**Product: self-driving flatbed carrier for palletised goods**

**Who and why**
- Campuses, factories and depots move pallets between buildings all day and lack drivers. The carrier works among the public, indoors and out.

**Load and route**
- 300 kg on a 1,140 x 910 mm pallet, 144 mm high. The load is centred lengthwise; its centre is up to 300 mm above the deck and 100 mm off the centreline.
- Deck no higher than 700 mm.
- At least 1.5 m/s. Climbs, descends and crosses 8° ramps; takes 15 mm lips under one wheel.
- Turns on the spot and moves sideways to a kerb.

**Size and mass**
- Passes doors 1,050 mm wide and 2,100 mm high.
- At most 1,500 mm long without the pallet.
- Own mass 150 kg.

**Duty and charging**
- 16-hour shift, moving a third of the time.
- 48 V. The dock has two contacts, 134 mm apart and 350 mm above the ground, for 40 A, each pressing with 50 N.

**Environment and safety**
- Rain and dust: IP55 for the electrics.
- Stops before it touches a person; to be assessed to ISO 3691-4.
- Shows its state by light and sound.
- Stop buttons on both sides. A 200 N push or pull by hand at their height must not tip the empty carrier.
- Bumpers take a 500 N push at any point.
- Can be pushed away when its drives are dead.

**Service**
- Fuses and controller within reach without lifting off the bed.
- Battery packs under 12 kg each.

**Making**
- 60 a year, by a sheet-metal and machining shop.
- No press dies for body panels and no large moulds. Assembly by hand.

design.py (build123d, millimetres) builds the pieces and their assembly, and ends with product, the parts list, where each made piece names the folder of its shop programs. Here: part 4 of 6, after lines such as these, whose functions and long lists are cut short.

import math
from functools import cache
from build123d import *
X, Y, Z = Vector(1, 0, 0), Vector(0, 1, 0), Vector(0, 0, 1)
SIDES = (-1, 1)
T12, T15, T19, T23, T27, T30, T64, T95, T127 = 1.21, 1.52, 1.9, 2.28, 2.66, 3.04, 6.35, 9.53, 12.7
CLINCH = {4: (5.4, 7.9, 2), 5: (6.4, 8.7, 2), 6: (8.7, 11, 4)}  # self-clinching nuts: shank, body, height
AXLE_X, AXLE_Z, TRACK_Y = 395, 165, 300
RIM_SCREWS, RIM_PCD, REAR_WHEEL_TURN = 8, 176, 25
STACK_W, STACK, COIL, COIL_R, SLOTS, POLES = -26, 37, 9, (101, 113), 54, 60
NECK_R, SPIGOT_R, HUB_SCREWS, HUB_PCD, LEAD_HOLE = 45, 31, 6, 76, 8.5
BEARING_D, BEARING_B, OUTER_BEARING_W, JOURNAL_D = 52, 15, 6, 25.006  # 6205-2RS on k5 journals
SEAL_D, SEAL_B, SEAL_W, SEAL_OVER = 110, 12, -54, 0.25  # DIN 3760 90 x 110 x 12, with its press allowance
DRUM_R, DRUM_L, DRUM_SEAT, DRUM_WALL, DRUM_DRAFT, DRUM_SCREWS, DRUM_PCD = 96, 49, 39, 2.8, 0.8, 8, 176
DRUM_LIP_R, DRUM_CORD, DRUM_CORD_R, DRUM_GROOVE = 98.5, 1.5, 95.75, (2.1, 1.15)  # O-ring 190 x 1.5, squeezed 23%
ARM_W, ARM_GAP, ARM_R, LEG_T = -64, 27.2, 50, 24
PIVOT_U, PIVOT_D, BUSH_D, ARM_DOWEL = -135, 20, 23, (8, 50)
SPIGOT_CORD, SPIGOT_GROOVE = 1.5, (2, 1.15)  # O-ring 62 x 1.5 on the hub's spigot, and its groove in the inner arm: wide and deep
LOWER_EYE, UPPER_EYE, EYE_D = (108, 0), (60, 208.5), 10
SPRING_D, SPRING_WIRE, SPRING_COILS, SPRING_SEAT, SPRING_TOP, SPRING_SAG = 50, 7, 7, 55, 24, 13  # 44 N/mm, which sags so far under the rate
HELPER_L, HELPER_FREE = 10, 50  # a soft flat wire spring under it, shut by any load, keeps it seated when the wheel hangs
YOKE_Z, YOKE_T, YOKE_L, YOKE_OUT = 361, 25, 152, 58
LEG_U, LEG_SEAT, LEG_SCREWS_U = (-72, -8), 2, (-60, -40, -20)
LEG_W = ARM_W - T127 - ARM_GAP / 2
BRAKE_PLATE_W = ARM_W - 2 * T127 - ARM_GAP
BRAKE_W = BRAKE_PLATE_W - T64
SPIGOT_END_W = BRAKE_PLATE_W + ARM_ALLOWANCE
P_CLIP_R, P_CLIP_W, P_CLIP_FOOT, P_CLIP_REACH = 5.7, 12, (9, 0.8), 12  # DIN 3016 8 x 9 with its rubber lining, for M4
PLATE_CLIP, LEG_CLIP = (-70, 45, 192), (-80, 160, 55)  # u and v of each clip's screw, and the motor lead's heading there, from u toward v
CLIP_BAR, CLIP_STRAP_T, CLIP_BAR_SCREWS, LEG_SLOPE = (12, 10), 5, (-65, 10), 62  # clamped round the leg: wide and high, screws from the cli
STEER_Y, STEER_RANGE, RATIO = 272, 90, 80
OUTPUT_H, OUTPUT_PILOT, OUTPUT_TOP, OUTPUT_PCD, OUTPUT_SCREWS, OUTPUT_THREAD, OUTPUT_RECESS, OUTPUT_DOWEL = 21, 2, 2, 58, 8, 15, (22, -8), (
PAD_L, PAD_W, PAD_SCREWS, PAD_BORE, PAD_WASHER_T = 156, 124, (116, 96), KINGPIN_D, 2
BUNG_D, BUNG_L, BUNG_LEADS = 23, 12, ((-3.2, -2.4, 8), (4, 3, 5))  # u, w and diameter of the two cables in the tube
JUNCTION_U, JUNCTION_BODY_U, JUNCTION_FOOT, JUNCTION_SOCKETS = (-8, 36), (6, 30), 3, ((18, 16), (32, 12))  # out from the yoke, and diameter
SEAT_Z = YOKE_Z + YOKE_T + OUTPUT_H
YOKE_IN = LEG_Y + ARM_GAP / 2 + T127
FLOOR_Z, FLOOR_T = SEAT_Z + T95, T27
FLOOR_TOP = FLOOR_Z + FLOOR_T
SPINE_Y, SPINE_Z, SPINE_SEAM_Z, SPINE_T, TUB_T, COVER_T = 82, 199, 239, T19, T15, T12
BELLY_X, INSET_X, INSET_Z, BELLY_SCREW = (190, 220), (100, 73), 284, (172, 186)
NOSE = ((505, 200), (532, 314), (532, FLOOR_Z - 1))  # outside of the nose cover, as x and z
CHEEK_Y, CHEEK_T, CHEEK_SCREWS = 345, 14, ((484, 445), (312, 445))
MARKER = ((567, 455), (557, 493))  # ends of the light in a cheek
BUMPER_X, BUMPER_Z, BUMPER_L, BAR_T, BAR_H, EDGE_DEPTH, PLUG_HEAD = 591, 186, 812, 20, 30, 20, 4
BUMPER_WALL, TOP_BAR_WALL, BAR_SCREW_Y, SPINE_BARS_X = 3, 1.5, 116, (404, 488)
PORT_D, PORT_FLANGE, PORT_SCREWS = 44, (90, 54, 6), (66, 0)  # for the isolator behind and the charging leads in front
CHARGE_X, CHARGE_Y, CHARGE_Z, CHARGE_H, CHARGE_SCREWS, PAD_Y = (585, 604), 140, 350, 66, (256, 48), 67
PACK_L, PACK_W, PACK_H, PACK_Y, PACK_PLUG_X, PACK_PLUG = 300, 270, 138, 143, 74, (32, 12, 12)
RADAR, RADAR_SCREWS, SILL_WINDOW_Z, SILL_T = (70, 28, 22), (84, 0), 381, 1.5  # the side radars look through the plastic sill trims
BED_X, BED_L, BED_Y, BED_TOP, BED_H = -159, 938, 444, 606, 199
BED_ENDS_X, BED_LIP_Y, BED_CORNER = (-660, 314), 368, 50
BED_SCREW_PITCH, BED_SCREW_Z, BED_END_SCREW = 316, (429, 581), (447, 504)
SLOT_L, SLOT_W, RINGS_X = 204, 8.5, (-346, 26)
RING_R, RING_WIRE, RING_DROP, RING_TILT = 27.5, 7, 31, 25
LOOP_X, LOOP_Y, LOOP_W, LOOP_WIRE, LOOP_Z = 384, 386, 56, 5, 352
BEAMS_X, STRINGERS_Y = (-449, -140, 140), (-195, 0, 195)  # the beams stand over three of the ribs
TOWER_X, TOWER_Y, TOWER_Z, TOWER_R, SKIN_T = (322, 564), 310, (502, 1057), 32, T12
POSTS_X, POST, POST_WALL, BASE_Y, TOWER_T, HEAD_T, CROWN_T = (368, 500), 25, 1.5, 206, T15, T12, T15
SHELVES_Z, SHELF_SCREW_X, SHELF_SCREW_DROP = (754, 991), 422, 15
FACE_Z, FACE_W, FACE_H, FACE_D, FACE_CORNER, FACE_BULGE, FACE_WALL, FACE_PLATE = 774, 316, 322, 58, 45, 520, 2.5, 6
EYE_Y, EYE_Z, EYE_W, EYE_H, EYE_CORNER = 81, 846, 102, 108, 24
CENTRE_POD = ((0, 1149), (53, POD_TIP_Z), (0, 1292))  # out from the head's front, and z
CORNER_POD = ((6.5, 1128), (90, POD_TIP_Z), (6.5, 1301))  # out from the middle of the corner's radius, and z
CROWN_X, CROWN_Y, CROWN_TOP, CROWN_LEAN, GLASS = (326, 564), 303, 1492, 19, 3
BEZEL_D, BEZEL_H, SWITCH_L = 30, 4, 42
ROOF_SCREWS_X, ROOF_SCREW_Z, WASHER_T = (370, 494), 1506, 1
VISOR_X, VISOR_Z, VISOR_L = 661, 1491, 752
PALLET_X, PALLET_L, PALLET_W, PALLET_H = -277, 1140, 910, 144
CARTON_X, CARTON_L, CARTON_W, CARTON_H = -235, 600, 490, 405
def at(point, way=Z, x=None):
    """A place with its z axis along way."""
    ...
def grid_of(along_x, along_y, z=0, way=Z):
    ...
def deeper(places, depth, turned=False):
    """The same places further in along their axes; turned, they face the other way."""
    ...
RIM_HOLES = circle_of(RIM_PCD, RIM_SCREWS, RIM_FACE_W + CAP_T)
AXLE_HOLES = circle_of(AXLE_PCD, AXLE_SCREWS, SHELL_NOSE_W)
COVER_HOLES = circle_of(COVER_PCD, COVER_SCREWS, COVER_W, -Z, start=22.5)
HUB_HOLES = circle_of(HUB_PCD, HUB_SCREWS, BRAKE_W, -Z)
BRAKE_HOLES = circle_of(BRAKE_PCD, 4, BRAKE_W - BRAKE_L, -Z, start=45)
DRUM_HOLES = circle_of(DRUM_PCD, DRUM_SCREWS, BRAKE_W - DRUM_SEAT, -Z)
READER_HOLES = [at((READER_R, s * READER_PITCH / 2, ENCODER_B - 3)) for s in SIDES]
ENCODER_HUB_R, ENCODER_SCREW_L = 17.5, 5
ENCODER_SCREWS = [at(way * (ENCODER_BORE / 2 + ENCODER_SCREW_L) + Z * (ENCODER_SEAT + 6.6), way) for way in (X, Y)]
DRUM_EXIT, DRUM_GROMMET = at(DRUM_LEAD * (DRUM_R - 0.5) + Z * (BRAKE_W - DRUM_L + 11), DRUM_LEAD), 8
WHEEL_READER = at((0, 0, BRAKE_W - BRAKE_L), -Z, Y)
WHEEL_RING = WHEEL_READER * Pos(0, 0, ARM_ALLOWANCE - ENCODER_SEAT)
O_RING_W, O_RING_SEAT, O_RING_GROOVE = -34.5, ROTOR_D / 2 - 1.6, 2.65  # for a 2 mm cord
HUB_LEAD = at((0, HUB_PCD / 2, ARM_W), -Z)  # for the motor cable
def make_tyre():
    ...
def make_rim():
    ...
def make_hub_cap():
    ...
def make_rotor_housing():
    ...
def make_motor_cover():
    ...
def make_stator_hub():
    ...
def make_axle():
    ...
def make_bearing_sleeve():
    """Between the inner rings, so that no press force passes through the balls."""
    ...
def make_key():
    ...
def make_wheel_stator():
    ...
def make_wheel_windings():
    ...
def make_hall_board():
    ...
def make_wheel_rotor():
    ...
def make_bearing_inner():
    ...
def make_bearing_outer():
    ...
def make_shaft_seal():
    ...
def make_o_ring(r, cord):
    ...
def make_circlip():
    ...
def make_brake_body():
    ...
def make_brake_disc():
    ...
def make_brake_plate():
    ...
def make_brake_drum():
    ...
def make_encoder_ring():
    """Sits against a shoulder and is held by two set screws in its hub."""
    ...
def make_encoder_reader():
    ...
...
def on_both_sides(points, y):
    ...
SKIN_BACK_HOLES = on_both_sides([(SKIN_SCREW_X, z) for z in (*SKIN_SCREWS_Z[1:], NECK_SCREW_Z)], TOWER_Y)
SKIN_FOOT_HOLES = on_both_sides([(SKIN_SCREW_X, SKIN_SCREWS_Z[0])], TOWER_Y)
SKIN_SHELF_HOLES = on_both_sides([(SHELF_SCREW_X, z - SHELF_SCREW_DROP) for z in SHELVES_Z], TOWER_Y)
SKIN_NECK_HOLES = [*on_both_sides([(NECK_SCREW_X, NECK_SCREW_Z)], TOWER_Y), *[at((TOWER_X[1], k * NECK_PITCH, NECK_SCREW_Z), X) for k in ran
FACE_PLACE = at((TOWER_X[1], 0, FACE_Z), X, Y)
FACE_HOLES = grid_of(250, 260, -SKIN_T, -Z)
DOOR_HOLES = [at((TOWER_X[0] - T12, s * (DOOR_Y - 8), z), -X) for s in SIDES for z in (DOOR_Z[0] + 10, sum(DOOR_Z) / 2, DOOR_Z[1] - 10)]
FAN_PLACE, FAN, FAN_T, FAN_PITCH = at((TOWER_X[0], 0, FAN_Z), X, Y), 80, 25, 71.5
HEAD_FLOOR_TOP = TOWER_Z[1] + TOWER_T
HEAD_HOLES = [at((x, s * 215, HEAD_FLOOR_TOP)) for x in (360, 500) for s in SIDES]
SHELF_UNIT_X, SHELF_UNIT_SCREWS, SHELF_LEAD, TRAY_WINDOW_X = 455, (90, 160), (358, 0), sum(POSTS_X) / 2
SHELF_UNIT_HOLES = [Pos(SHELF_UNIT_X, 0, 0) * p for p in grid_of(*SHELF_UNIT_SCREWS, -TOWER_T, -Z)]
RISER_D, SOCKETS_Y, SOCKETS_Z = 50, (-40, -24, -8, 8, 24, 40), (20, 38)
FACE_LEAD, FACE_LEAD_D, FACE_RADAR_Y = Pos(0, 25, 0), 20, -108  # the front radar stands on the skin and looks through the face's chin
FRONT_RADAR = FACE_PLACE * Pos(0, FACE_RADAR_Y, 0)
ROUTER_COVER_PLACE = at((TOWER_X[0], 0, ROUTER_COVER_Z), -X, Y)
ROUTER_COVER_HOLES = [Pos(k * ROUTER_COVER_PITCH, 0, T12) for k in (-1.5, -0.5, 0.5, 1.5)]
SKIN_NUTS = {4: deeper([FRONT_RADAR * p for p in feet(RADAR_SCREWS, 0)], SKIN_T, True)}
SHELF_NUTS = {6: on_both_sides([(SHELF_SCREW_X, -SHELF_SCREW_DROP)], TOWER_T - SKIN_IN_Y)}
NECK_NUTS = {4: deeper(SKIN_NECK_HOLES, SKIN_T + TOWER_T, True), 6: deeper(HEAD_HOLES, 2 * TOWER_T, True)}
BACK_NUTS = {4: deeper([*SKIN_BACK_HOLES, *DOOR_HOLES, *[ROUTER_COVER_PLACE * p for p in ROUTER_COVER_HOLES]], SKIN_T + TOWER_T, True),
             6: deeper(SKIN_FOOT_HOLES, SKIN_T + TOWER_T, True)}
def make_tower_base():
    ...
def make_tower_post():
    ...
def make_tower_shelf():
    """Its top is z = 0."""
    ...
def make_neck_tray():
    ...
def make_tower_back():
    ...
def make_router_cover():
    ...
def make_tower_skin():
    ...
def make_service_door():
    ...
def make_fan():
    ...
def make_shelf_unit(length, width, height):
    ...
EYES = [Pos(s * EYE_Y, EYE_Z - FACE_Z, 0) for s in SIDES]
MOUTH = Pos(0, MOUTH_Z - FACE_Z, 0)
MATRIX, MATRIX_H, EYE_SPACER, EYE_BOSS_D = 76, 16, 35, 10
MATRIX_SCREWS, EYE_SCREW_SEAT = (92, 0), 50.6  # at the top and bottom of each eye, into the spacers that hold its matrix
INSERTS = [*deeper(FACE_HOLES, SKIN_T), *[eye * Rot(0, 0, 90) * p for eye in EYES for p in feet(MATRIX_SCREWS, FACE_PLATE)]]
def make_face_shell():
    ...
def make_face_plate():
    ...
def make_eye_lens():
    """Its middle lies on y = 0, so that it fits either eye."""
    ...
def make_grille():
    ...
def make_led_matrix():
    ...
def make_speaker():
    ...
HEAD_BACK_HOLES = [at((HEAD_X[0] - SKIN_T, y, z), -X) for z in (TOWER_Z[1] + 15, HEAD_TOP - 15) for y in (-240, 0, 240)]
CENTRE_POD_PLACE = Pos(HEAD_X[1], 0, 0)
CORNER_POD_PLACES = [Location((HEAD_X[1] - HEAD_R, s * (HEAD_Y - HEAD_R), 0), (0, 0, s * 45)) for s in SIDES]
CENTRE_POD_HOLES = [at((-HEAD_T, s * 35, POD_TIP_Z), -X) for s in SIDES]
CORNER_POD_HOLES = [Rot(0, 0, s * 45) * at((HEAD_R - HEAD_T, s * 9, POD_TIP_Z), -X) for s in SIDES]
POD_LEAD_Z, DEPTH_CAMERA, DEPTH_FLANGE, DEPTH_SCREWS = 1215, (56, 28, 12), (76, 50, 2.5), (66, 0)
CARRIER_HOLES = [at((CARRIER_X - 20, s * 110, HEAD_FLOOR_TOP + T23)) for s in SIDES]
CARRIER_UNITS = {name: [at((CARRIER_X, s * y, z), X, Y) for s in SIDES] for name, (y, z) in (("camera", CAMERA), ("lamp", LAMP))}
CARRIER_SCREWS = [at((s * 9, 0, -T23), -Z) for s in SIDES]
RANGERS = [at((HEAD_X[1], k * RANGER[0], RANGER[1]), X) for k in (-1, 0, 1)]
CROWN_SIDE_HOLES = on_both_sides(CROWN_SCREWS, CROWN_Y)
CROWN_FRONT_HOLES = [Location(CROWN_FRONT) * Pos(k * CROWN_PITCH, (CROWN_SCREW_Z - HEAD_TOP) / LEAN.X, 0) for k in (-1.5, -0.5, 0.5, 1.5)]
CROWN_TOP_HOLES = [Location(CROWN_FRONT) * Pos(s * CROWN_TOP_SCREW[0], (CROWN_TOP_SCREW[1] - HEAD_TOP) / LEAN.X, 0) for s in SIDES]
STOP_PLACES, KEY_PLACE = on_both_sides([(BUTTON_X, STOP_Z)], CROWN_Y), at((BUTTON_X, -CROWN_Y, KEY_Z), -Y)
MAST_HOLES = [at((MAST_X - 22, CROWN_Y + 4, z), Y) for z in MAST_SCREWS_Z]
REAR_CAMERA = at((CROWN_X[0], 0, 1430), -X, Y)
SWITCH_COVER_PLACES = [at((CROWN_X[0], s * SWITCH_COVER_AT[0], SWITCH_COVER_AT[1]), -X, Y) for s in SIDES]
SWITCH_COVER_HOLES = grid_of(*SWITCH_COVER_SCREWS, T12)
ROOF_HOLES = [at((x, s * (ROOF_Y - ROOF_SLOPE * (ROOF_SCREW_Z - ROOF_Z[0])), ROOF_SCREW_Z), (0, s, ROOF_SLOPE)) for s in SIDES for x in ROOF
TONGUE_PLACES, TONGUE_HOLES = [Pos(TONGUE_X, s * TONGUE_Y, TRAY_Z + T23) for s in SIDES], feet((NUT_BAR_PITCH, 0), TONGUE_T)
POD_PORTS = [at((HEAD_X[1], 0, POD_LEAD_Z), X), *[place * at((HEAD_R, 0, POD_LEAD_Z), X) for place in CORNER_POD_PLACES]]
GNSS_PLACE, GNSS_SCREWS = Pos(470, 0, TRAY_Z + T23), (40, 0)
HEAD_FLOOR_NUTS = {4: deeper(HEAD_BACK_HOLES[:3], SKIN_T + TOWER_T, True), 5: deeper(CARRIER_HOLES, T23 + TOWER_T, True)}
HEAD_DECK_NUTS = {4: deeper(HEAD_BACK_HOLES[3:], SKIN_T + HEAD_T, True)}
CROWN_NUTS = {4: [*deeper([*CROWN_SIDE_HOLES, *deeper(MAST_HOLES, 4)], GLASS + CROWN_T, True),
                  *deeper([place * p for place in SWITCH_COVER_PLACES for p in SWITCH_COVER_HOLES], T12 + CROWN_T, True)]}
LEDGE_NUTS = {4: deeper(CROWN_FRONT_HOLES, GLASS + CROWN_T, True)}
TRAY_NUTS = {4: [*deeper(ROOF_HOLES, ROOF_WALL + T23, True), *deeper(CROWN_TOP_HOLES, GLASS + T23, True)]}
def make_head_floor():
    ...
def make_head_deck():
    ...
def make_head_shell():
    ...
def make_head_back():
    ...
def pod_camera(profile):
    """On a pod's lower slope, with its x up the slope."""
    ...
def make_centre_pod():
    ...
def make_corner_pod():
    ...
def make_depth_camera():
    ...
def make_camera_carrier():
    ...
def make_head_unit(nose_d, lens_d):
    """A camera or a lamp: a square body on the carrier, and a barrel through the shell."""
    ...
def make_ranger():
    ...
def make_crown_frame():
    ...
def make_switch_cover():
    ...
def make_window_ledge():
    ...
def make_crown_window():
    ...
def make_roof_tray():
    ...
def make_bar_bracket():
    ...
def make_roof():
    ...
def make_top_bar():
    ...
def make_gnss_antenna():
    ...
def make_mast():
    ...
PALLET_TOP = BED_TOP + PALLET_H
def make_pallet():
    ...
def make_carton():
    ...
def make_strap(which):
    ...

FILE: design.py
# ---------------------------------------------------------------- where the copies stand

class Corner:
    """The frames of one corner module."""

    def __init__(self, name, i, j):
        self.name, self.fore, self.out = name, X * i, Y * j
        across = Z.cross(self.out)
        self.hub = at(self.point(0, 0), self.out, across)
        self.wheel = self.hub * Rot(0, 0, -REAR_WHEEL_TURN * (i < 0))
        self.steering = at(self.point(0, STEER_Y - TRACK_Y, SEAT_Z - AXLE_Z), Z, across)
        self.yoke = self.steering * Pos(0, 0, -OUTPUT_H)
        self.hand = "A" if i * j < 0 else "B"
        self.drum = self.hub * Rot(0, 0, -360 / DRUM_SCREWS * (self.hand == "B"))  # its lead leaves toward the pivot
        self.junction = at(self.point(sum(JUNCTION_U) / 2, STEER_Y - TRACK_Y - YOKE_IN, YOKE_Z + YOKE_T / 2 - AXLE_Z), -self.out, self.fore)
        self.swing_axis = self.fore.cross(Z)
        self.lower_eye, self.upper_eye = (self.point(u, LEG_W, v) for u, v in (LOWER_EYE, UPPER_EYE))
        self.stroke = (self.upper_eye - self.lower_eye).normalized()
        self.damper = at(self.lower_eye, self.stroke, self.out.cross(self.stroke))
        self.plate_clip, self.leg_clip = self.clip(*PLATE_CLIP, BRAKE_PLATE_W, 1), self.clip(*LEG_CLIP, LEG_W - LEG_T / 2 - CLIP_BAR[1], -1)
        self.clip_bar = self.clip(*LEG_CLIP[:2], LEG_SLOPE, LEG_W - LEG_T / 2, -1)

    def point(self, u, w, v=0):
        return self.fore * (AXLE_X + u) + self.out * (TRACK_Y + w) + Z * (AXLE_Z + v)

    def plate(self, w):
        return at(self.point(0, w), self.swing_axis, self.fore)

    def way(self, heading):
        return self.fore.rotate(Axis((0, 0, 0), self.swing_axis), heading)

    def clip(self, u, v, heading, w, side):
        """A P-clip on a face that looks outward (side 1) or inward (side -1)."""
        return at(self.point(u, w, v), self.out * side, self.way(heading - 90 * side))


CORNERS = [Corner("front right", 1, -1), Corner("front left", 1, 1), Corner("rear right", -1, -1), Corner("rear left", -1, 1)]
HUBS, WHEELS, DRUMS, STEERINGS, DAMPERS, JUNCTIONS = ([getattr(c, frame) for c in CORNERS]
                                                      for frame in ("hub", "wheel", "drum", "steering", "damper", "junction"))
PLATE_CLIPS, LEG_CLIPS, CLIP_BARS = [c.plate_clip for c in CORNERS], [c.leg_clip for c in CORNERS], [c.clip_bar for c in CORNERS]
HERE, FRONT, REAR = [Pos()], Pos(), Rot(0, 0, 180)
BOTH = [FRONT, REAR]
BED_SIDES = [Pos(), OTHER_SIDE]
BED_ENDS = [Pos(BED_ENDS_X[1], 0, 0), Pos(BED_ENDS_X[0], 0, 0) * REAR]
BARS, TOP_BAR = [end * Pos(BUMPER_X, 0, BUMPER_Z) for end in BOTH], Pos(VISOR_X, 0, VISOR_Z)
CLIPS = [at((x, s * BED_Y, BED_SCREW_Z[1]), Y * s, -X * s) for x in RINGS_X for s in SIDES]
MARKERS = [at((i * MARKER_PLACE.position.X, j * CHEEK_Y, MARKER_PLACE.position.Z), Y * j, (i * (MARKER[1][0] - MARKER[0][0]), 0, MARKER[1][1] - MARKER[0][1]))
           for i in (1, -1) for j in SIDES]
MATRICES = [FACE_PLACE * eye * Location((0, 0, FACE_PLATE), (0, 0, 90)) for eye in EYES]
DEPTH_CAMERAS = [CENTRE_POD_PLACE * pod_camera(CENTRE_POD), *[p * pod_camera(CORNER_POD) for p in CORNER_POD_PLACES], REAR_CAMERA]
SHELF_UNITS = [Pos(SHELF_UNIT_X, 0, z) for z in SHELVES_Z]
ISOLATOR = REAR * NOSE_PORT
RADARS = [SIDE_RADAR, REAR * SIDE_RADAR, REAR_RADAR, FRONT_RADAR]  # right, left, rear and front
# The middle beam is turned round, as its rib is, so that web stands over web.
BEAM_PLACES, SHELVES = [Pos(x, 0, 0) * way for x, way in zip(BEAMS_X, (FRONT, REAR, FRONT))], [Pos(0, 0, z) for z in SHELVES_Z]
TUBES = [*[(bar, BUMPER_L) for bar in BARS], (TOP_BAR, VISOR_L)]
TUBE_ENDS = [bar * at((BAR_T / 2, s * (length / 2 - PLUG_HEAD), 0), Y * s, X) for bar, length in TUBES for s in SIDES]
BUNGS = [at(c.steering.position + Z * OUTPUT_RECESS[1], Z, c.fore * BUNG_LEADS[1][0] + c.out * BUNG_LEADS[1][1]) for c in CORNERS]
BUSHES = [at(c.point(PIVOT_U, LEG_W - s * ARM_GAP / 2), c.out * s) for c in CORNERS for s in (-1, 1)]
NUTTED = {"Floor": FLOOR_NUTS, "Rib": RIB_NUTS, "End wall": END_WALL_NUTS, "Side plate": SIDE_PLATE_NUTS, "Tub": TUB_NUTS, "Spine end": SPINE_END_NUTS,
          "Battery keeper": KEEPER_NUTS, "Lid": LID_NUTS, "Bed deck": DECK_NUTS, "Bed beam": BEAM_NUTS, "Tower shelf": SHELF_NUTS, "Neck tray": NECK_NUTS,
          "Radar mount": RADAR_NUTS, "Tower back": BACK_NUTS, "Tower skin": SKIN_NUTS, "Head floor": HEAD_FLOOR_NUTS,
          "Head deck": HEAD_DECK_NUTS, "Crown frame": CROWN_NUTS, "Window ledge": LEDGE_NUTS, "Roof tray": TRAY_NUTS}
PLACES, NUTS = {}, {}


def on(frames, *places):
    """Every place in every frame."""
    return [frame * place for frame in frames for place in places]


def up(z):
    return Pos(0, 0, z)


def fit(name, places):
    """Notes where the copies of a piece stand."""
    PLACES[name] = places
    return places


def clinched(d):
    """The places of all self-clinching nuts of one thread; notes which sheet each belongs to."""
    nuts = [(f"{sheet}-{k + 1}", place) for sheet in NUTTED for k, frame in enumerate(PLACES[sheet]) for place in on([frame], *NUTTED[sheet].get(d, ()))]
    for n, (sheet, _) in enumerate(nuts):
        NUTS.setdefault(sheet, []).append(f"Clinch nut M{d}-{n + 1}")
    return [place for _, place in nuts]


def button(d, length):
    return make_screw("ISO7380", d, length)


def cap(d, length):
    return make_screw("ISO4762", d, length)


def flanged(d, length):
    return make_screw("ISO7380-2", d, length)


def tapping(length):
    return make_screw("TAPPING", 3.5, length)


if __name__ == "__main__":
    assembly = Compound(children=[
        *[p * make_floor() for p in fit("Floor", HERE)],  # Floor
        *[p * make_rib() for p in fit("Rib", RIB_PLACES)],  # Rib
        *[p * make_end_wall() for p in fit("End wall", on(BOTH, WALL_PLACE))],  # End wall
        *[p * make_side_plate() for p in fit("Side plate", BOTH)],  # Side plate
        *[p * make_tub() for p in fit("Tub", HERE)],  # Tub
        *[p * make_spine() for p in fit("Spine", BOTH)],  # Spine
        *[p * make_spine_wall() for p in fit("Spine wall", on(BOTH, *[Pos(0, s * (SPINE_Y - TUB_T / 2), 0) for s in SIDES]))],  # Spine wall
        *[p * make_spine_end() for p in fit("Spine end", BOTH)],  # Spine end
        *[p * make_nut_bar() for p in fit("Nut bar", [*on(BOTH, *SPINE_BARS), *deeper(TONGUE_PLACES, T23, True)])],  # Nut bar
        *[p * make_battery_guide() for p in fit("Battery guide", on(BOTH, Pos(PACK_L / 2 + 1, 0, TUB_TOP)))],  # Battery guide
        *[p * make_battery_keeper() for p in fit("Battery keeper", HERE)],  # Battery keeper
        *[p * make_battery_stop() for p in fit("Battery stop", [up(TUB_TOP + STOP_W / 2)])],  # Battery stop

        *[p * make_cover_block() for p in fit("Cover block", on(BOTH, *[Pos(s * BELLY_SCREW[0], 0, 0) for s in SIDES]))],  # Cover block
        *[p * make_lid() for p in fit("Lid", HERE)],  # Lid
        *[p * flanged(6, 12) for p in fit("Lid screw", deeper([*on(RIB_PLACES[1:2], *RIB_HOLES), *on([REAR * WALL_PLACE], *TOE_HOLES)], -T12))],  # Lid screw
        *[p * make_hatch() for p in fit("Hatch", HATCH_PLACES)],  # Hatch
        *[p * make_hatch_seal() for p in fit("Hatch seal", HATCH_PLACES)],  # Hatch seal
        *[p * button(4, 6) for p in fit("Hatch screw", on(HATCH_PLACES, *HATCH_HOLES))],  # Hatch screw
        *[p * make_bay_hatch() for p in fit("Bay hatch", BAY_PLACES)],  # Bay hatch
        *[p * make_bay_seal() for p in fit("Bay seal", BAY_PLACES)],  # Bay seal
        *[p * button(4, 6) for p in fit("Bay screw", on(BAY_PLACES, *BAY_HOLES))],  # Bay screw
        *[p * make_breather() for p in fit("Breather", on(BOTH, BREATHER))],  # Breather
        *[p * make_nut(14, 17, 2.5) for p in fit("Breather nut", deeper(on(BOTH, BREATHER), SPINE_T, True))],  # Breather nut
        *[p * make_grommet(MAIN_HOLE, FLOOR_T, ((0, 0, MAIN_D),)) for p in fit("Floor grommet", [Pos(x, y, FLOOR_TOP) for x, y in MAIN_RISERS])],  # Floor grommet
        *[p * make_grommet(SMALL_LEAD_D, FLOOR_T, ((0, 0, 4),)) for p in fit("Radar grommet", on(BOTH, RADAR_PORT))],  # Radar grommet
        *[p * make_harness_socket() for p in fit("Harness socket", [HARNESS_SOCKET])],  # Harness socket
        *[p * make_nut(HARNESS_D, 46, 5) for p in fit("Harness nut", deeper([HARNESS_SOCKET], T12, True))],  # Harness nut
        *[p * make_harness_plug() for p in fit("Harness plug", [HARNESS_SOCKET])],  # Harness plug
        *[p * make_tail_socket() for p in fit("Tail socket", [TAIL_SOCKET])],  # Tail socket
        *[p * make_nut(14, 17, 2.5) for p in fit("Socket nut", deeper([TAIL_SOCKET], T12, True))],  # Socket nut
        *[p * make_grommet(SMALL_LEAD_D, T23, ((0, 0, 3),)) for p in fit("Wall grommet", on(on(BOTH, WALL_PLACE), *WALL_PORTS))],  # Wall grommet
        *[p * make_grommet(SMALL_LEAD_D, T23, ((0, 0, 4),)) for p in fit("Spine grommet", on(BOTH, EDGE_PORT))],  # Spine grommet

        *[p * make_tyre() for p in fit("Tyre", WHEELS)],  # Tyre
        *[p * make_rim() for p in fit("Rim", WHEELS)],  # Rim
        *[p * make_hub_cap() for p in fit("Hub cap", WHEELS)],  # Hub cap
        *[p * button(6, 16) for p in fit("Rim screw", on(WHEELS, *RIM_HOLES))],  # Rim screw
        *[p * make_rotor_housing() for p in fit("Rotor housing", WHEELS)],  # Rotor housing
        *[p * make_wheel_rotor() for p in fit("Wheel rotor", WHEELS)],  # Wheel rotor
        *[p * make_axle() for p in fit("Axle", WHEELS)],  # Axle
        *[p * cap(6, 16) for p in fit("Axle screw", on(WHEELS, *AXLE_HOLES))],  # Axle screw
        *[p * make_motor_cover() for p in fit("Motor cover", WHEELS)],  # Motor cover
        *[p * cap(4, 12) for p in fit("Cover screw", on(WHEELS, *COVER_HOLES))],  # Cover screw
        *[p * make_shaft_seal() for p in fit("Shaft seal", on(WHEELS, up(SEAL_W)))],  # Shaft seal
        *[p * make_o_ring(O_RING_SEAT + 1, 2) for p in fit("O-ring", on(WHEELS, up(O_RING_W)))],  # O-ring
        *[p * make_circlip() for p in fit("Circlip", on(WHEELS, up(SPIGOT_END_W - 1.2)))],  # Circlip
        *[p * make_bearing_inner() for p in fit("Bearing inner ring", on(WHEELS, up(OUTER_BEARING_W), up(SPIGOT_END_W)))],  # Bearing inner ring
        *[p * make_bearing_outer() for p in fit("Bearing outer ring", on(HUBS, up(OUTER_BEARING_W), up(SPIGOT_END_W)))],  # Bearing outer ring
        *[p * make_bearing_sleeve() for p in fit("Bearing sleeve", WHEELS)],  # Bearing sleeve
        *[p * make_stator_hub() for p in fit("Stator hub", HUBS)],  # Stator hub
        *[p * make_wheel_stator() for p in fit("Wheel stator", HUBS)],  # Wheel stator
        *[p * make_wheel_windings() for p in fit("Wheel windings", HUBS)],  # Wheel windings
        *[p * make_hall_board() for p in fit("Hall board", on(HUBS, up(STACK_W + STACK + COIL)))],  # Hall board
        *[p * make_brake_plate() for p in fit("Brake plate", HUBS)],  # Brake plate
        *[p * make_screw("ISO10642", 6, 70) for p in fit("Hub screw", on(HUBS, *HUB_HOLES))],  # Hub screw
        *[p * make_key() for p in fit("Key", WHEELS)],  # Key
        *[p * make_brake_disc() for p in fit("Brake disc", WHEELS)],  # Brake disc
        *[p * make_brake_body() for p in fit("Brake body", HUBS)],  # Brake body
        *[p * cap(5, 40) for p in fit("Brake screw", on(HUBS, *BRAKE_HOLES))],  # Brake screw
        *[p * make_encoder_ring() for p in fit("Wheel encoder ring", on(WHEELS, WHEEL_RING))],  # Wheel encoder ring
        *[p * make_screw("ISO4026", 3, ENCODER_SCREW_L) for p in fit("Wheel ring screw", on(on(WHEELS, WHEEL_RING), *ENCODER_SCREWS))],  # Wheel ring screw
        *[p * make_encoder_reader() for p in fit("Wheel encoder", on(HUBS, WHEEL_READER))],  # Wheel encoder
        *[p * cap(3, 12) for p in fit("Wheel encoder screw", on(on(HUBS, WHEEL_READER), *READER_HOLES))],  # Wheel encoder screw
        *[p * make_brake_drum() for p in fit("Brake drum", DRUMS)],  # Brake drum
        *[p * make_o_ring(DRUM_CORD_R, DRUM_CORD) for p in fit("Drum ring", on(HUBS, up(BRAKE_W - DRUM_GROOVE[1] / 2)))],  # Drum ring
        *[p * make_grommet(DRUM_GROMMET, DRUM_WALL, ((0, 0, 5),)) for p in fit("Drum grommet", on(DRUMS, DRUM_EXIT))],  # Drum grommet
        *[p * cap(5, 45) for p in fit("Drum screw", on(HUBS, *DRUM_HOLES))],  # Drum screw

        *[p * make_outer_arm() for p in fit("Outer arm", [c.plate(ARM_W - T127 / 2) for c in CORNERS])],  # Outer arm
        *[p * make_inner_arm() for p in fit("Inner arm", [c.plate(BRAKE_PLATE_W + T127 / 2) for c in CORNERS])],  # Inner arm
        *[p * make_o_ring(SPIGOT_R + SPIGOT_GROOVE[1] / 2, SPIGOT_CORD) for p in fit("Spigot seal", PLACES["Inner arm"])],  # Spigot seal
        *[p * make_arm_spacer() for p in fit("Arm spacer", [c.plate(LEG_W) for c in CORNERS])],  # Arm spacer
        *[p * make_dowel(*ARM_DOWEL) for p in fit("Arm dowel", deeper(on([c.plate(LEG_W) for c in CORNERS], *ARM_DOWELS), ARM_DOWEL[1] / 2))],  # Arm dowel
        *[p * make_bush() for p in fit("Bush", BUSHES)],  # Bush
        *[p * make_o_ring(16, 2) for p in fit("Pivot seal", deeper(BUSHES, (LEG_T - ARM_GAP) / 4))],  # Pivot seal
        *[p * make_pivot_cap() for p in fit("Pivot cap", deeper(BUSHES, T127, True))],  # Pivot cap
        *[p * make_leg() for p in fit("Leg", [c.plate(LEG_W) for c in CORNERS])],  # Leg
        *[p * make_pivot_pin() for p in fit("Pivot pin", [at(c.point(PIVOT_U, LEG_W), c.out) for c in CORNERS])],  # Pivot pin
        *[p * cap(10, 35) for p in fit("Leg screw", [at(c.point(u, LEG_W, LEG_SCREW_V)) for c in CORNERS for u in LEG_SCREWS_U])],  # Leg screw
        *[p * make_damper_body() for p in fit("Damper body", DAMPERS)],  # Damper body
        *[p * make_damper_rod() for p in fit("Damper rod", DAMPERS)],  # Damper rod
        *[p * make_helper_spring() for p in fit("Helper spring", on(DAMPERS, up(SPRING_SEAT)))],  # Helper spring
        *[p * make_spring() for p in fit("Spring", on(DAMPERS, up(SPRING_FOOT)))],  # Spring
        *[p * make_spring_retainer() for p in fit("Spring retainer", on(DAMPERS, up(SPRING_FOOT + SPRING_L)))],  # Spring retainer
        *[p * make_eye_screw() for p in fit("Lower eye screw", [at(c.lower_eye + c.out * ARM_GAP / 2, -c.out) for c in CORNERS])],  # Lower eye screw
        *[p * make_eye_screw() for p in fit("Upper eye screw", [at(c.upper_eye + c.out * ARM_GAP / 2, -c.out) for c in CORNERS])],  # Upper eye screw
        *[p * make_hub_grommet() for p in fit("Hub grommet", on(HUBS, HUB_LEAD * up(T127)))],  # Hub grommet
        *[p * make_p_clip() for p in fit("Plate clip", PLATE_CLIPS)],  # Plate clip
        *[p * button(4, 8) for p in fit("Plate clip screw", on(PLATE_CLIPS, up(P_CLIP_FOOT[1])))],  # Plate clip screw
        *[p * button(4, 8) for p in fit("Blanking screw", [at(c.point(-PLATE_CLIP[0], BRAKE_PLATE_W, PLATE_CLIP[1]), c.out) for c in CORNERS])],  # Blanking screw
        *[p * make_clip_bar() for p in fit("Clip bar", CLIP_BARS)],  # Clip bar
        *[p * make_clip_strap() for p in fit("Clip strap", deeper(CLIP_BARS, LEG_T, True))],  # Clip strap
        *[p * cap(4, 35) for p in fit("Clip strap screw", deeper(on(CLIP_BARS, *CLIP_BAR_HOLES), LEG_T + CLIP_STRAP_T, True))],  # Clip strap screw
        *[p * make_p_clip() for p in fit("Leg clip", LEG_CLIPS)],  # Leg clip
        *[p * button(4, 8) for p in fit("Leg clip screw", on(LEG_CLIPS, up(P_CLIP_FOOT[1])))],  # Leg clip screw

        *[p * make_yoke_head_a() for p in fit("Yoke head A", [c.yoke for c in CORNERS if c.hand == "A"])],  # Yoke head A
        *[p * make_yoke_head_b() for p in fit("Yoke head B", [c.yoke for c in CORNERS if c.hand == "B"])],  # Yoke head B
        *[p * make_junction_block() for p in fit("Junction block", JUNCTIONS)],  # Junction block
        *[p * cap(4, 10) for p in fit("Junction screw", on(JUNCTIONS, *feet((JUNCTION_U[1] - JUNCTION_U[0], 0), JUNCTION_FOOT)))],  # Junction screw
        *[p * make_cable_tube() for p in fit("Cable tube", STEERINGS)],  # Cable tube
        *[p * make_bung() for p in fit("Cable bung", BUNGS)],  # Cable bung
        *[p * cap(5, 25) for p in fit("Output screw", on(STEERINGS, *OUTPUT_HOLES))],  # Output screw
        *[p * make_dowel(*OUTPUT_DOWEL[:2]) for p in fit("Output dowel", deeper(on(STEERINGS, OUTPUT_PIN), OUTPUT_DOWEL[2]))],  # Output dowel
        *[p * make_thrust_ring() for p in fit("Thrust ring", STEERINGS)],  # Thrust ring
        *[p * make_output_hub() for p in fit("Output hub", STEERINGS)],  # Output hub
        *[p * make_kingpin_ring(False) for p in fit("Kingpin inner ring", STEERINGS)],  # Kingpin inner ring
        *[p * make_kingpin_ring(True) for p in fit("Kingpin outer ring", STEERINGS)],  # Kingpin outer ring
        *[p * make_kingpin_housing() for p in fit("Kingpin housing", STEERINGS)],  # Kingpin housing
        *[p * make_circular_spline() for p in fit("Circular spline", STEERINGS)],  # Circular spline
        *[p * cap(4, 16) for p in fit("Spline screw", on(STEERINGS, *SPLINE_HOLES))],  # Spline screw
        *[p * make_flexspline() for p in fit("Flexspline", STEERINGS)],  # Flexspline
        *[p * cap(4, 16) for p in fit("Cup screw", on(STEERINGS, *CUP_HOLES))],  # Cup screw
        *[p * make_wave_generator() for p in fit("Wave generator", STEERINGS)],  # Wave generator
        *[p * cap(4, 25) for p in fit("Reducer screw", on(STEERINGS, *CASE_HOLES))],  # Reducer screw
        *[p * make_steering_pad() for p in fit("Steering pad", STEERINGS)],  # Steering pad
        *[p * make_washer(8.4, 24, PAD_WASHER_T) for p in fit("Pad washer", PAD_HOLES)],  # Pad washer
        *[p * cap(8, 16) for p in fit("Pad screw", deeper(PAD_HOLES, -PAD_WASHER_T))],  # Pad screw
        *[p * make_steering_housing() for p in fit("Steering housing", STEERINGS)],  # Steering housing
        *[p * cap(4, 14) for p in fit("Housing screw", on(STEERINGS, *POT_FLANGE_HOLES))],  # Housing screw
        *[p * make_rotor_shaft() for p in fit("Rotor shaft", STEERINGS)],  # Rotor shaft
        *[p * cap(3, 25) for p in fit("Input screw", on(STEERINGS, *INPUT_HOLES))],  # Input screw
        *[p * make_rotor_bearing(False) for p in fit("Rotor bearing inner ring", on(STEERINGS, *map(up, ROTOR_BEARINGS_Z)))],  # Rotor bearing inner ring
        *[p * make_rotor_bearing(True) for p in fit("Rotor bearing outer ring", on(STEERINGS, *map(up, ROTOR_BEARINGS_Z)))],  # Rotor bearing outer ring
        *[p * make_circlip() for p in fit("Tube circlip", on(STEERINGS, up(ROTOR_TOP)))],  # Tube circlip
        *[p * make_servo_rotor() for p in fit("Steering rotor", STEERINGS)],  # Steering rotor
        *[p * make_servo_stator() for p in fit("Steering stator", STEERINGS)],  # Steering stator
        *[p * make_servo_windings() for p in fit("Steering windings", STEERINGS)],  # Steering windings
        *[p * make_servo_hall_board() for p in fit("Steering Hall board", on(STEERINGS, SERVO_HALL))],  # Steering Hall board
        *[p * make_steering_cap() for p in fit("Steering cap", STEERINGS)],  # Steering cap
        *[p * cap(3, 10) for p in fit("Cap screw", on(STEERINGS, *POT_HOLES))],  # Cap screw
        *[p * make_encoder_ring() for p in fit("Steering encoder ring", on(STEERINGS, STEERING_READER))],  # Steering encoder ring
        *[p * make_screw("ISO4026", 3, ENCODER_SCREW_L) for p in fit("Steering ring screw", on(on(STEERINGS, STEERING_READER), *ENCODER_SCREWS))],  # Steering ring screw
        *[p * make_encoder_reader() for p in fit("Steering encoder", on(STEERINGS, STEERING_READER))],  # Steering encoder
        *[p * cap(3, 12) for p in fit("Steering encoder screw", on(on(STEERINGS, STEERING_READER), *READER_HOLES))],  # Steering encoder screw

        *[p * make_battery() for p in fit("Battery", PACK_PLACES)],  # Battery
        *[p * cap(6, 12) for p in fit("Battery screw", on(PACK_PLACES, *PACK_SCREWS))],  # Battery screw
        *[p * make_pack_socket() for p in fit("Battery socket", PACK_SOCKETS)],  # Battery socket
        *[p * cap(4, 8) for p in fit("Socket screw", PACK_SOCKET_HOLES)],  # Socket screw
        *[p * make_drive() for p in fit("Servo drive", DRIVE_PLACES)],  # Servo drive
        *[p * make_converter() for p in fit("Converter 24 V", CONVERTER_PLACES[:1])],  # Converter 24 V
        *[p * make_converter() for p in fit("Converter 12 V", CONVERTER_PLACES[1:])],  # Converter 12 V
        *[p * make_charge_diode() for p in fit("Charge diode", [DIODE_PLACE])],  # Charge diode
        *[p * make_contactor() for p in fit("Contactor", CONTACTOR_PLACES)],  # Contactor
        *[p * make_fuse() for p in fit("Main fuse", [FUSE_PLACE])],  # Main fuse
        *[p * make_bus() for p in fit("Distribution block", [BUS_PLACE])],  # Distribution block
        *[p * make_relay() for p in fit("Safety relay", [RELAY_PLACE])],  # Safety relay
        *[p * make_chopper() for p in fit("Braking chopper", [CHOPPER_PLACE])],  # Braking chopper
        *[p * make_release_battery() for p in fit("Release battery", [RELEASE_PLACE])],  # Release battery
        *[p * cap(4, 8) for p in fit("Unit screw", UNIT_HOLES)],  # Unit screw
        *[p * make_standoff(3, 5.5, BOARD_LIFT) for p in fit("Standoff", grid_of(*BOARD_SCREWS, FLOOR_TOP))],  # Standoff
        *[p * make_controller_board() for p in fit("Controller board", [up(BOARD_Z)])],  # Controller board
        *[p * cap(3, 6) for p in fit("Board screw", grid_of(*BOARD_SCREWS, BOARD_Z + BOARD_T))],  # Board screw
        *[p * make_radar_mount() for p in fit("Radar mount", RADARS[:3])],  # Radar mount
        *[p * make_radar() for p in fit("Safety radar", RADARS)],  # Safety radar
        *[p * cap(4, 8) for p in fit("Radar screw", on(RADARS, *feet(RADAR_SCREWS)))],  # Radar screw

        *[p * make_belly_cover() for p in fit("Belly cover", BOTH)],  # Belly cover
        *[p * make_belly_inset() for p in fit("Belly inset", BOTH)],  # Belly inset
        *[p * button(5, 12) for p in fit("Belly screw", on(BOTH, *BELLY_LOW_HOLES))],  # Belly screw
        *[p * button(4, 8) for p in fit("Belly top screw", on(BOTH, *BELLY_TOP_HOLES))],  # Belly top screw
        *[p * make_sill_trim() for p in fit("Sill trim", BOTH)],  # Sill trim
        *[p * button(5, 8) for p in fit("Sill screw", on(BOTH, *SILL_HOLES))],  # Sill screw
        *[p * make_cheek_a() for p in fit("Cheek A", BOTH)],  # Cheek A
        *[p * make_cheek_b() for p in fit("Cheek B", BOTH)],  # Cheek B
        *[p * button(5, 8) for p in fit("Cheek screw", on(BOTH, *on_both_sides(CHEEK_SCREWS, SIDE_OUT + 3)))],  # Cheek screw
        *[p * make_marker_light() for p in fit("Marker light", MARKERS)],  # Marker light
        *[p * make_nose_band() for p in fit("Nose band", BOTH)],  # Nose band
        *[p * flanged(6, 12) for p in fit("Band screw", on(BOTH, *BAND_HOLES))],  # Band screw
        *[p * make_light_strip() for p in fit("Light strip", on(BOTH, STRIP_PLACE))],  # Light strip
        *[p * make_nose_cover() for p in fit("Nose cover", BOTH)],  # Nose cover
        *[p * button(5, 8) for p in fit("Nose screw", [*on(BOTH, *NOSE_LOW_HOLES), *on([REAR], *NOSE_TOP_HOLES)])],  # Nose screw
        *[p * make_entry_plate() for p in fit("Entry plate", [NOSE_PORT])],  # Entry plate
        *[p * make_charge_housing() for p in fit("Charge housing", HERE)],  # Charge housing
        *[p * make_contact_block() for p in fit("Contact block", HERE)],  # Contact block
        *[p * make_contact_pad() for p in fit("Plus pad", PAD_PLACES[:1])],  # Plus pad
        *[p * make_contact_pad() for p in fit("Minus pad", PAD_PLACES[1:])],  # Minus pad
        *[p * cap(5, 70) for p in fit("Contact screw", deeper(NOSE_TOP_HOLES, NOSE[1][0] - CHARGE_X[1] + CONTACT_SINK))],  # Contact screw
        *[p * make_isolator() for p in fit("Isolator", [ISOLATOR])],  # Isolator
        *[p * make_isolator_knob() for p in fit("Isolator knob", [ISOLATOR * up(PORT_FLANGE[2])])],  # Isolator knob
        *[p * button(5, 12) for p in fit("Port screw", on(BOTH, *PORT_HOLES))],  # Port screw
        *[p * make_bumper_bracket() for p in fit("Bumper bracket", BOTH)],  # Bumper bracket
        *[p * button(6, 16) for p in fit("Bracket screw", on(BOTH, *BRACKET_HOLES))],  # Bracket screw
        *[p * make_bumper_bar() for p in fit("Bumper bar", BARS)],  # Bumper bar
        *[p * make_rivet_nut() for p in fit("Rivet nut", on(BARS, *BAR_HOLES))],  # Rivet nut
        *[p * button(6, 16) for p in fit("Bar screw", on(BARS, *deeper(BAR_HOLES, -T30)))],  # Bar screw
        *[p * make_safety_edge(BUMPER_L) for p in fit("Bumper edge", on(BARS, Pos(BAR_T, 0, 0)))],  # Bumper edge

        *[p * make_bed_deck() for p in fit("Bed deck", HERE)],  # Bed deck
        *[p * make_bed_beam() for p in fit("Bed beam", BEAM_PLACES)],  # Bed beam

        *[p * make_bed_stringer() for p in fit("Bed stringer", [Pos(sum(BEAMS_X[:2]) / 2, y, 0) for y in STRINGERS_Y])],  # Bed stringer
        *[p * make_lip_gusset() for p in fit("Lip gusset", [Pos(BED_X + s * LOOP_X, 0, 0) * side for s in SIDES for side in (REAR, FRONT)])],  # Lip gusset
        *[p * make_bed_end() for p in fit("Bed end", BED_ENDS)],  # Bed end
        *[p * flanged(6, 12) for p in fit("Bed screw", on(BEAM_PLACES, *BEAM_HOLES))],  # Bed screw
        *[p * make_deck_hatch() for p in fit("Deck hatch", HERE)],  # Deck hatch
        *[p * button(4, 8) for p in fit("Deck hatch screw", DECK_HATCH_HOLES)],  # Deck hatch screw
        *[p * make_bed_side() for p in fit("Bed side", BED_SIDES)],  # Bed side
        *[p * button(5, 8) for p in fit("Bed side screw", on(BED_SIDES, *BED_SIDE_HOLES))],  # Bed side screw
        *[p * make_ring_clip() for p in fit("Ring clip", CLIPS)],  # Ring clip
        *[p * make_lashing_ring() for p in fit("Lashing ring", on(CLIPS, Location((0, -RING_DROP, RING_PIVOT), (RING_TILT, 0, 0))))],  # Lashing ring
        *[p * button(8, 16) for p in fit("Ring screw", on(CLIPS, up(CLIP_T)))],  # Ring screw
        *[p * make_ring_plate() for p in fit("Ring plate", deeper(CLIPS, SKIN_T + T19, True))],  # Ring plate
        *[p * make_tie_loop() for p in fit("Tie loop", LOOP_PLACES)],  # Tie loop
        *[p * make_nut(5, 8, 4.7) for p in fit("Loop collar nut", deeper(LOOP_HOLES, 0, True))],  # Loop collar nut
        *[p * make_nut(5, 8, 4.7) for p in fit("Loop nut", deeper(LOOP_HOLES, -T19))],  # Loop nut
        *[p * make_tail_lamp() for p in fit("Tail lamp", on(BED_ENDS[1:], *TAIL_LAMPS))],  # Tail lamp

        *[p * make_tower_base() for p in fit("Tower base", HERE)],  # Tower base
        *[p * make_tower_post() for p in fit("Tower post", POST_PLACES)],  # Tower post
        *[p * make_tower_shelf() for p in fit("Tower shelf", SHELVES)],  # Tower shelf
        *[p * make_neck_tray() for p in fit("Neck tray", HERE)],  # Neck tray
        *[p * make_tower_back() for p in fit("Tower back", HERE)],  # Tower back
        *[p * flanged(6, 12) for p in fit("Tower screw", BASE_HOLES)],  # Tower screw
        *[p * make_grommet(RISER_D, TOWER_T) for p in fit("Shelf grommet", on(SHELVES, Pos(*SHELF_LEAD)))],  # Shelf grommet
        *[p * make_grommet(RISER_D, 2 * TOWER_T) for p in fit("Neck grommet", [Pos(*SHELF_LEAD, HEAD_FLOOR_TOP)])],  # Neck grommet
        *[p * make_shelf_unit(130, 200, 60) for p in fit("Computer", SHELF_UNITS[:1])],  # Computer
        *[p * make_shelf_unit(110, 180, 36) for p in fit("Router", SHELF_UNITS[1:])],  # Router
        *[p * button(4, 8) for p in fit("Shelf unit screw", on(SHELVES, *SHELF_UNIT_HOLES))],  # Shelf unit screw
        *[p * make_tower_skin() for p in fit("Tower skin", HERE)],  # Tower skin
        *[p * make_grommet(FACE_LEAD_D, SKIN_T) for p in fit("Face grommet", [FACE_PLACE * FACE_LEAD])],  # Face grommet
        *[p * button(4, 8) for p in fit("Skin screw", [*SKIN_BACK_HOLES, *SKIN_NECK_HOLES])],  # Skin screw
        *[p * button(6, 12) for p in fit("Skin bolt", [*SKIN_FOOT_HOLES, *SKIN_SHELF_HOLES])],  # Skin bolt
        *[p * make_service_door() for p in fit("Service door", HERE)],  # Service door
        *[p * make_router_cover() for p in fit("Router cover", [ROUTER_COVER_PLACE])],  # Router cover
        *[p * button(4, 8) for p in fit("Door screw", [*DOOR_HOLES, *on([ROUTER_COVER_PLACE], *ROUTER_COVER_HOLES)])],  # Door screw
        *[p * make_fan() for p in fit("Fan", [FAN_PLACE])],  # Fan
        *[p * button(4, 30) for p in fit("Fan screw", on([FAN_PLACE], *grid_of(FAN_PITCH, FAN_PITCH, -T12, -Z)))],  # Fan screw
        *[p * make_nut(4, 7, 3.2) for p in fit("Fan nut", on([FAN_PLACE], *grid_of(FAN_PITCH, FAN_PITCH, FAN_T)))],  # Fan nut
        *[p * make_face_shell() for p in fit("Face shell", [FACE_PLACE])],  # Face shell
        *[p * make_face_plate() for p in fit("Face plate", [FACE_PLACE])],  # Face plate
        *[p * make_insert() for p in fit("Face insert", on([FACE_PLACE], *INSERTS))],  # Face insert
        *[p * button(4, 6) for p in fit("Face screw", on([FACE_PLACE], *FACE_HOLES))],  # Face screw
        *[p * make_eye_lens() for p in fit("Eye lens", on([FACE_PLACE * Pos(0, EYE_Z - FACE_Z, 0)], *BOTH))],  # Eye lens
        *[p * make_grille() for p in fit("Grille", [FACE_PLACE * MOUTH])],  # Grille
        *[p * make_led_matrix() for p in fit("LED matrix", MATRICES)],  # LED matrix
        *[p * make_standoff(4, 7, EYE_SPACER) for p in fit("Eye spacer", on(MATRICES, *feet(MATRIX_SCREWS)))],  # Eye spacer
        *[p * button(4, 12) for p in fit("Eye screw", on(MATRICES, *feet(MATRIX_SCREWS, EYE_SCREW_SEAT - FACE_PLATE)))],  # Eye screw
        *[p * make_speaker() for p in fit("Speaker", [FACE_PLACE * MOUTH * up(FACE_PLATE)])],  # Speaker

        *[p * make_head_floor() for p in fit("Head floor", HERE)],  # Head floor
        *[p * make_head_shell() for p in fit("Head shell", HERE)],  # Head shell
        *[p * make_head_deck() for p in fit("Head deck", HERE)],  # Head deck
        *[p * make_crown_frame() for p in fit("Crown frame", HERE)],  # Crown frame
        *[p * make_window_ledge() for p in fit("Window ledge", HERE)],  # Window ledge
        *[p * make_roof_tray() for p in fit("Roof tray", HERE)],  # Roof tray
        *[p * button(6, 12) for p in fit("Head screw", HEAD_HOLES)],  # Head screw
        *[p * make_head_back() for p in fit("Head back", HERE)],  # Head back
        *[p * button(4, 8) for p in fit("Head back screw", HEAD_BACK_HOLES)],  # Head back screw
        *[p * make_camera_carrier() for p in fit("Camera carrier", HERE)],  # Camera carrier
        *[p * button(5, 8) for p in fit("Carrier screw", CARRIER_HOLES)],  # Carrier screw
        *[p * make_head_unit(24, 16) for p in fit("Camera", CARRIER_UNITS["camera"])],  # Camera
        *[p * make_head_unit(28, 25) for p in fit("Head lamp", CARRIER_UNITS["lamp"])],  # Head lamp
        *[p * cap(3, 8) for p in fit("Camera screw", on([*CARRIER_UNITS["camera"], *CARRIER_UNITS["lamp"]], *CARRIER_SCREWS))],  # Camera screw
        *[p * make_ranger() for p in fit("Range sensor", RANGERS)],  # Range sensor
        *[p * make_nut(14, 17, 2.5) for p in fit("Sensor nut", deeper(RANGERS, HEAD_T, True))],  # Sensor nut
        *[p * make_grommet(SIDE_LEAD_D, HEAD_T) for p in fit("Pod grommet", POD_PORTS)],  # Pod grommet
        *[p * make_centre_pod() for p in fit("Centre pod", [CENTRE_POD_PLACE])],  # Centre pod
        *[p * make_corner_pod() for p in fit("Corner pod", CORNER_POD_PLACES)],  # Corner pod
        *[p * tapping(9.5) for p in fit("Pod screw", [*on([CENTRE_POD_PLACE], *CENTRE_POD_HOLES), *on(CORNER_POD_PLACES, *CORNER_POD_HOLES)])],  # Pod screw
        *[p * make_depth_camera() for p in fit("Depth camera", DEPTH_CAMERAS)],  # Depth camera
        *[p * tapping(9.5) for p in fit("Depth camera screw", on(DEPTH_CAMERAS, *feet(DEPTH_SCREWS, DEPTH_FLANGE[2])))],  # Depth camera screw
        *[p * make_crown_window() for p in fit("Crown window", HERE)],  # Crown window
        *[p * button(4, 8) for p in fit("Window screw", [*CROWN_SIDE_HOLES, *CROWN_FRONT_HOLES])],  # Window screw
        *[p * cap(4, 8) for p in fit("Window top screw", CROWN_TOP_HOLES)],  # Window top screw
        *[p * make_switch_cover() for p in fit("Switch cover", SWITCH_COVER_PLACES)],  # Switch cover
        *[p * button(4, 8) for p in fit("Switch cover screw", on(SWITCH_COVER_PLACES, *SWITCH_COVER_HOLES))],  # Switch cover screw
        *[p * make_panel_switch() for p in fit("Stop button", STOP_PLACES)],  # Stop button
        *[p * make_mushroom() for p in fit("Stop button head", on(STOP_PLACES, up(BEZEL_H - 1)))],  # Stop button head
        *[p * make_panel_switch() for p in fit("Key switch", [KEY_PLACE])],  # Key switch
        *[p * make_key_barrel() for p in fit("Key barrel", [KEY_PLACE * up(BEZEL_H - 1)])],  # Key barrel
        *[p * make_nut(22, 25, 3) for p in fit("Switch nut", deeper([*STOP_PLACES, KEY_PLACE], GLASS + CROWN_T, True))],  # Switch nut
        *[p * make_mast() for p in fit("Mast antenna", HERE)],  # Mast antenna
        *[p * button(4, 12) for p in fit("Mast screw", MAST_HOLES)],  # Mast screw
        *[p * make_gnss_antenna() for p in fit("Satellite antenna", [GNSS_PLACE])],  # Satellite antenna
        *[p * button(4, 8) for p in fit("Antenna screw", on([GNSS_PLACE], *deeper(feet(GNSS_SCREWS, 0), T23, True)))],  # Antenna screw
        *[p * make_roof() for p in fit("Roof", HERE)],  # Roof
        *[p * make_washer(4.1, 8, WASHER_T) for p in fit("Roof washer", ROOF_HOLES)],  # Roof washer
        *[p * button(4, 10) for p in fit("Roof screw", deeper(ROOF_HOLES, -WASHER_T))],  # Roof screw
        *[p * make_bar_bracket() for p in fit("Bar bracket", TONGUE_PLACES)],  # Bar bracket
        *[p * button(6, 20) for p in fit("Bar bracket screw", on(TONGUE_PLACES, *TONGUE_HOLES))],  # Bar bracket screw
        *[p * make_top_bar() for p in fit("Top bar", [TOP_BAR])],  # Top bar
        *[p * make_safety_edge(VISOR_L) for p in fit("Top edge", [TOP_BAR * Pos(BAR_T, 0, 0)])],  # Top edge
        *[p * make_tube_plug(BUMPER_WALL) for p in fit("Bumper plug", TUBE_ENDS[:4])],  # Bumper plug
        *[p * make_tube_plug(TOP_BAR_WALL) for p in fit("Tube plug", TUBE_ENDS[4:])],  # Tube plug
        *[p * make_grommet(SMALL_LEAD_D, BUMPER_WALL, ((0, 0, 4),)) for p in fit("Bumper grommet", on(BARS, BAR_LEAD))],  # Bumper grommet
        *[p * make_grommet(SMALL_LEAD_D, TOP_BAR_WALL, ((0, 0, 4),)) for p in fit("Bar grommet", [TOP_BAR * BAR_LEAD])],  # Bar grommet

        *[p * make_clinch_nut(4) for p in fit("Clinch nut M4", clinched(4))],  # Clinch nut M4
        *[p * make_clinch_nut(5) for p in fit("Clinch nut M5", clinched(5))],  # Clinch nut M5
        *[p * make_clinch_nut(6) for p in fit("Clinch nut M6", clinched(6))],  # Clinch nut M6

        *[p * make_pallet() for p in fit("Pallet", [Pos(PALLET_X, 0, BED_TOP)])],  # Pallet
        *[p * make_carton() for p in fit("Carton", [Pos(CARTON_X, 0, PALLET_TOP)])],  # Carton
        *[p * make_strap(0) for p in fit("Rear strap", HERE)],  # Rear strap
        *[p * make_strap(1) for p in fit("Front strap", HERE)],  # Front strap
    ])

    # ------------------------------------------------------------ pieces

    BLACK, WHITE, ANODISED = "#17181a paint", "#f1f0ec paint", "black anodised"
    SHEET, BAR, CASTING = "aluminium 5052-H32", "aluminium 6061-T6", "aluminium A356"  # the castings are heat-treated to T6 before turning
    MADE = [
        (SHEET, BLACK, "Floor, Rib, End wall, Side plate, Tub, Battery keeper, Spine, Spine wall, Spine end, Lid, Hatch, Bay hatch, Radar mount, Hub cap, "
                       "Head floor, Head shell, Head deck, Crown frame, Window ledge, Roof tray, Head back, Camera carrier, Bumper bracket, "
                       "Router cover, Switch cover"),
        (SHEET, WHITE, "Belly cover, Belly inset, Nose band, Nose cover, Bed deck, Deck hatch, Bed beam, Bed stringer, Lip gusset, Bed end, Bed side, "
                       "Tower base, Tower shelf, Neck tray, Tower back, Tower skin, Service door"),
        ("aluminium 6063-T6", BLACK, "Battery guide, Battery stop, Cover block"),
        ("aluminium 6063-T6", WHITE, "Tower post"),
        (BAR, ANODISED, "Outer arm, Inner arm, Arm spacer, Leg, Yoke head A, Yoke head B, Brake plate, Steering pad, Steering housing, Steering cap, "
                        "Kingpin housing, Output hub, Thrust ring, Bumper bar, Clip bar, Clip strap"),
        (BAR, BLACK, "Nut bar, Top bar, Bar bracket"),
        (BAR, "aluminium", "Rotor shaft, Cable tube, Bearing sleeve, Ring plate"),
        (CASTING, BLACK, "Rim, Rotor housing, Motor cover"),
        (CASTING, ANODISED, "Stator hub"),
        ("alloy steel 42CrMo4", "bright steel", "Axle"),
        ("spring steel", "#c8202a paint", "Spring"),  # wound from suspension wire, and shot-peened before painting
        ("stainless steel 304", "stainless steel", "Tie loop"),
        ("PA6-GF30", "#1c1d20 plastic", "Brake drum"),
        ("PA12", "#1c1d20 plastic", "Cheek A, Cheek B, Centre pod, Corner pod, Grille"),
        ("PA12", "#f1f0ec plastic", "Charge housing"),
        ("ASA", "#34373f plastic", "Face shell, Face plate"),
        ("ASA", "#f1f0ec plastic", "Roof"),
        ("ASA", "#17181a plastic", "Sill trim"),
        ("foam", "black rubber", "Bay seal"),
        ("resin", "#f6dc96 plastic", "Eye lens"),
        ("acrylic", "#0b0b0d plastic", "Crown window"),
        ("FR4", "green", "Controller board"),
    ]
    # Every machine screw is set with a medium thread locker, which also seals the threads that run through a wall.
    # The bearings are sealed (2RS). Flange sealant lies on the steering pads and on both faces of the brake plates;
    # a soft sealant fills the gap under each steering pad and the motor cables' holes
    SCREWS = {
        "ISO7380 M4x6": "Hatch screw, Bay screw, Face screw", "ISO7380 M4x10": "Roof screw", "ISO7380 M4x12": "Mast screw, Eye screw",
        "ISO7380 M4x8": "Belly top screw, Shelf unit screw, Skin screw, Door screw, Head back screw, Window screw, Antenna screw, Deck hatch screw, "
                        "Switch cover screw, Plate clip screw, Blanking screw, Leg clip screw",
        "ISO7380 M5x8": "Sill screw, Cheek screw, Nose screw, Bed side screw, Carrier screw", "ISO7380 M5x12": "Belly screw, Port screw",
        "ISO7380 M4x30": "Fan screw", "ISO7380 M6x12": "Skin bolt, Head screw", "ISO7380 M6x16": "Rim screw, Bracket screw, Bar screw",
        "ISO7380 M6x20": "Bar bracket screw", "ISO7380 M8x16": "Ring screw",
        "ISO4762 M3x6": "Board screw", "ISO4762 M3x8": "Camera screw", "ISO4762 M3x25": "Input screw", "ISO4762 M3x10": "Cap screw",
        "ISO4762 M3x12": "Wheel encoder screw, Steering encoder screw", "ISO4762 M4x8": "Unit screw, Socket screw, Radar screw, Window top screw",
        "ISO4762 M4x12": "Cover screw", "ISO4762 M4x10": "Junction screw", "ISO4762 M4x14": "Housing screw", "ISO4762 M4x16": "Spline screw, Cup screw",
        "ISO4762 M4x25": "Reducer screw", "ISO4762 M4x35": "Clip strap screw", "ISO4762 M5x25": "Output screw", "ISO4762 M5x40": "Brake screw", "ISO4762 M5x45": "Drum screw",
        "ISO4026 M3x5": "Wheel ring screw, Steering ring screw",
        "ISO4762 M5x70": "Contact screw", "ISO4762 M6x12": "Battery screw", "ISO4762 M6x16": "Axle screw", "ISO4762 M8x16": "Pad screw",
        "ISO4762 M10x35": "Leg screw", "ISO10642 M6x70": "Hub screw", "TAPPING 3.5x9.5": "Pod screw, Depth camera screw",
        "ISO4032 M4": "Fan nut", "ISO4032 M5": "Loop nut, Loop collar nut", "INSERT M4x5": "Face insert", **{f"CLINCH M{d}": f"Clinch nut M{d}" for d in CLINCH},
        "BEARING 6205": "Bearing inner ring, Bearing outer ring", "BEARING 6805": "Rotor bearing inner ring, Rotor bearing outer ring",
        "ORING 240x2": "O-ring", "ORING 190x1.5": "Drum ring", "ORING 62x1.5": "Spigot seal", "ORING 30x2": "Pivot seal",
        "ISO2338 8x50": "Arm dowel", "ISO2338 5x16": "Output dowel",
    }
    PITCH = {3: 0.5, 4: 0.7, 6: 1, 8: 1.25, 14: 1, 22: 1, 36: 1.5, 40: 1.5}

    def xyz(vector):
        return [round(v, 4) for v in vector]

    def way_of(place):
        return Plane(place).z_dir

    def threads(d, places, start, end, male=False):
        """Threads that run from start to end below each place."""
        return [{"male": male, "d": d, "pitch": PITCH[d], "from": xyz((p * up(-start)).position), "to": xyz((p * up(-end)).position)} for p in places]

    def unit(name, material, finish, grams, tapped=None, **more):
        return {"bought": name, "material": material, "finish": finish, "grams": grams, **({"threads": tapped} if tapped else {}), **more}

    HUB_MOTOR = "frameless outer-rotor torque motor 244 x 37, 48 V, 52 N m at 19 A, 100 N m peak, Hall sensors and thermistor"
    SERVO = "frameless servo motor 85 x 13, 48 V, 1.4 N m at 9 A, 3.9 N m peak, Hall sensors and thermistor"
    REDUCER = "strain wave reducer, cup component set 25 with large bore, 80 to 1, 63 N m"
    KINGPIN = "sealed crossed roller bearing 70 x 100 x 13, split outer ring, 27.7 kN"
    BRAKE = "spring-applied twin-disc brake 150, 70 N m, 24 V 25 W"
    ENCODER = "absolute magnetic ring encoder with set screw hub, bore 24, 5 V"
    DAMPER = f"coil-over damper, 259 between eyes, stroke 90, with bump buffer and helper spring of 2 N/mm, {HELPER_FREE} free, {HELPER_L} shut"
    CONTACTS = "charging contact block, 2 poles, 60 V 40 A"
    MAIN_SWITCH = "sealed battery isolator switch with flange and gasket, 60 V 150 A"
    STOP = "emergency stop button 22 mm, 38 mm head, twist release, 2 NC"
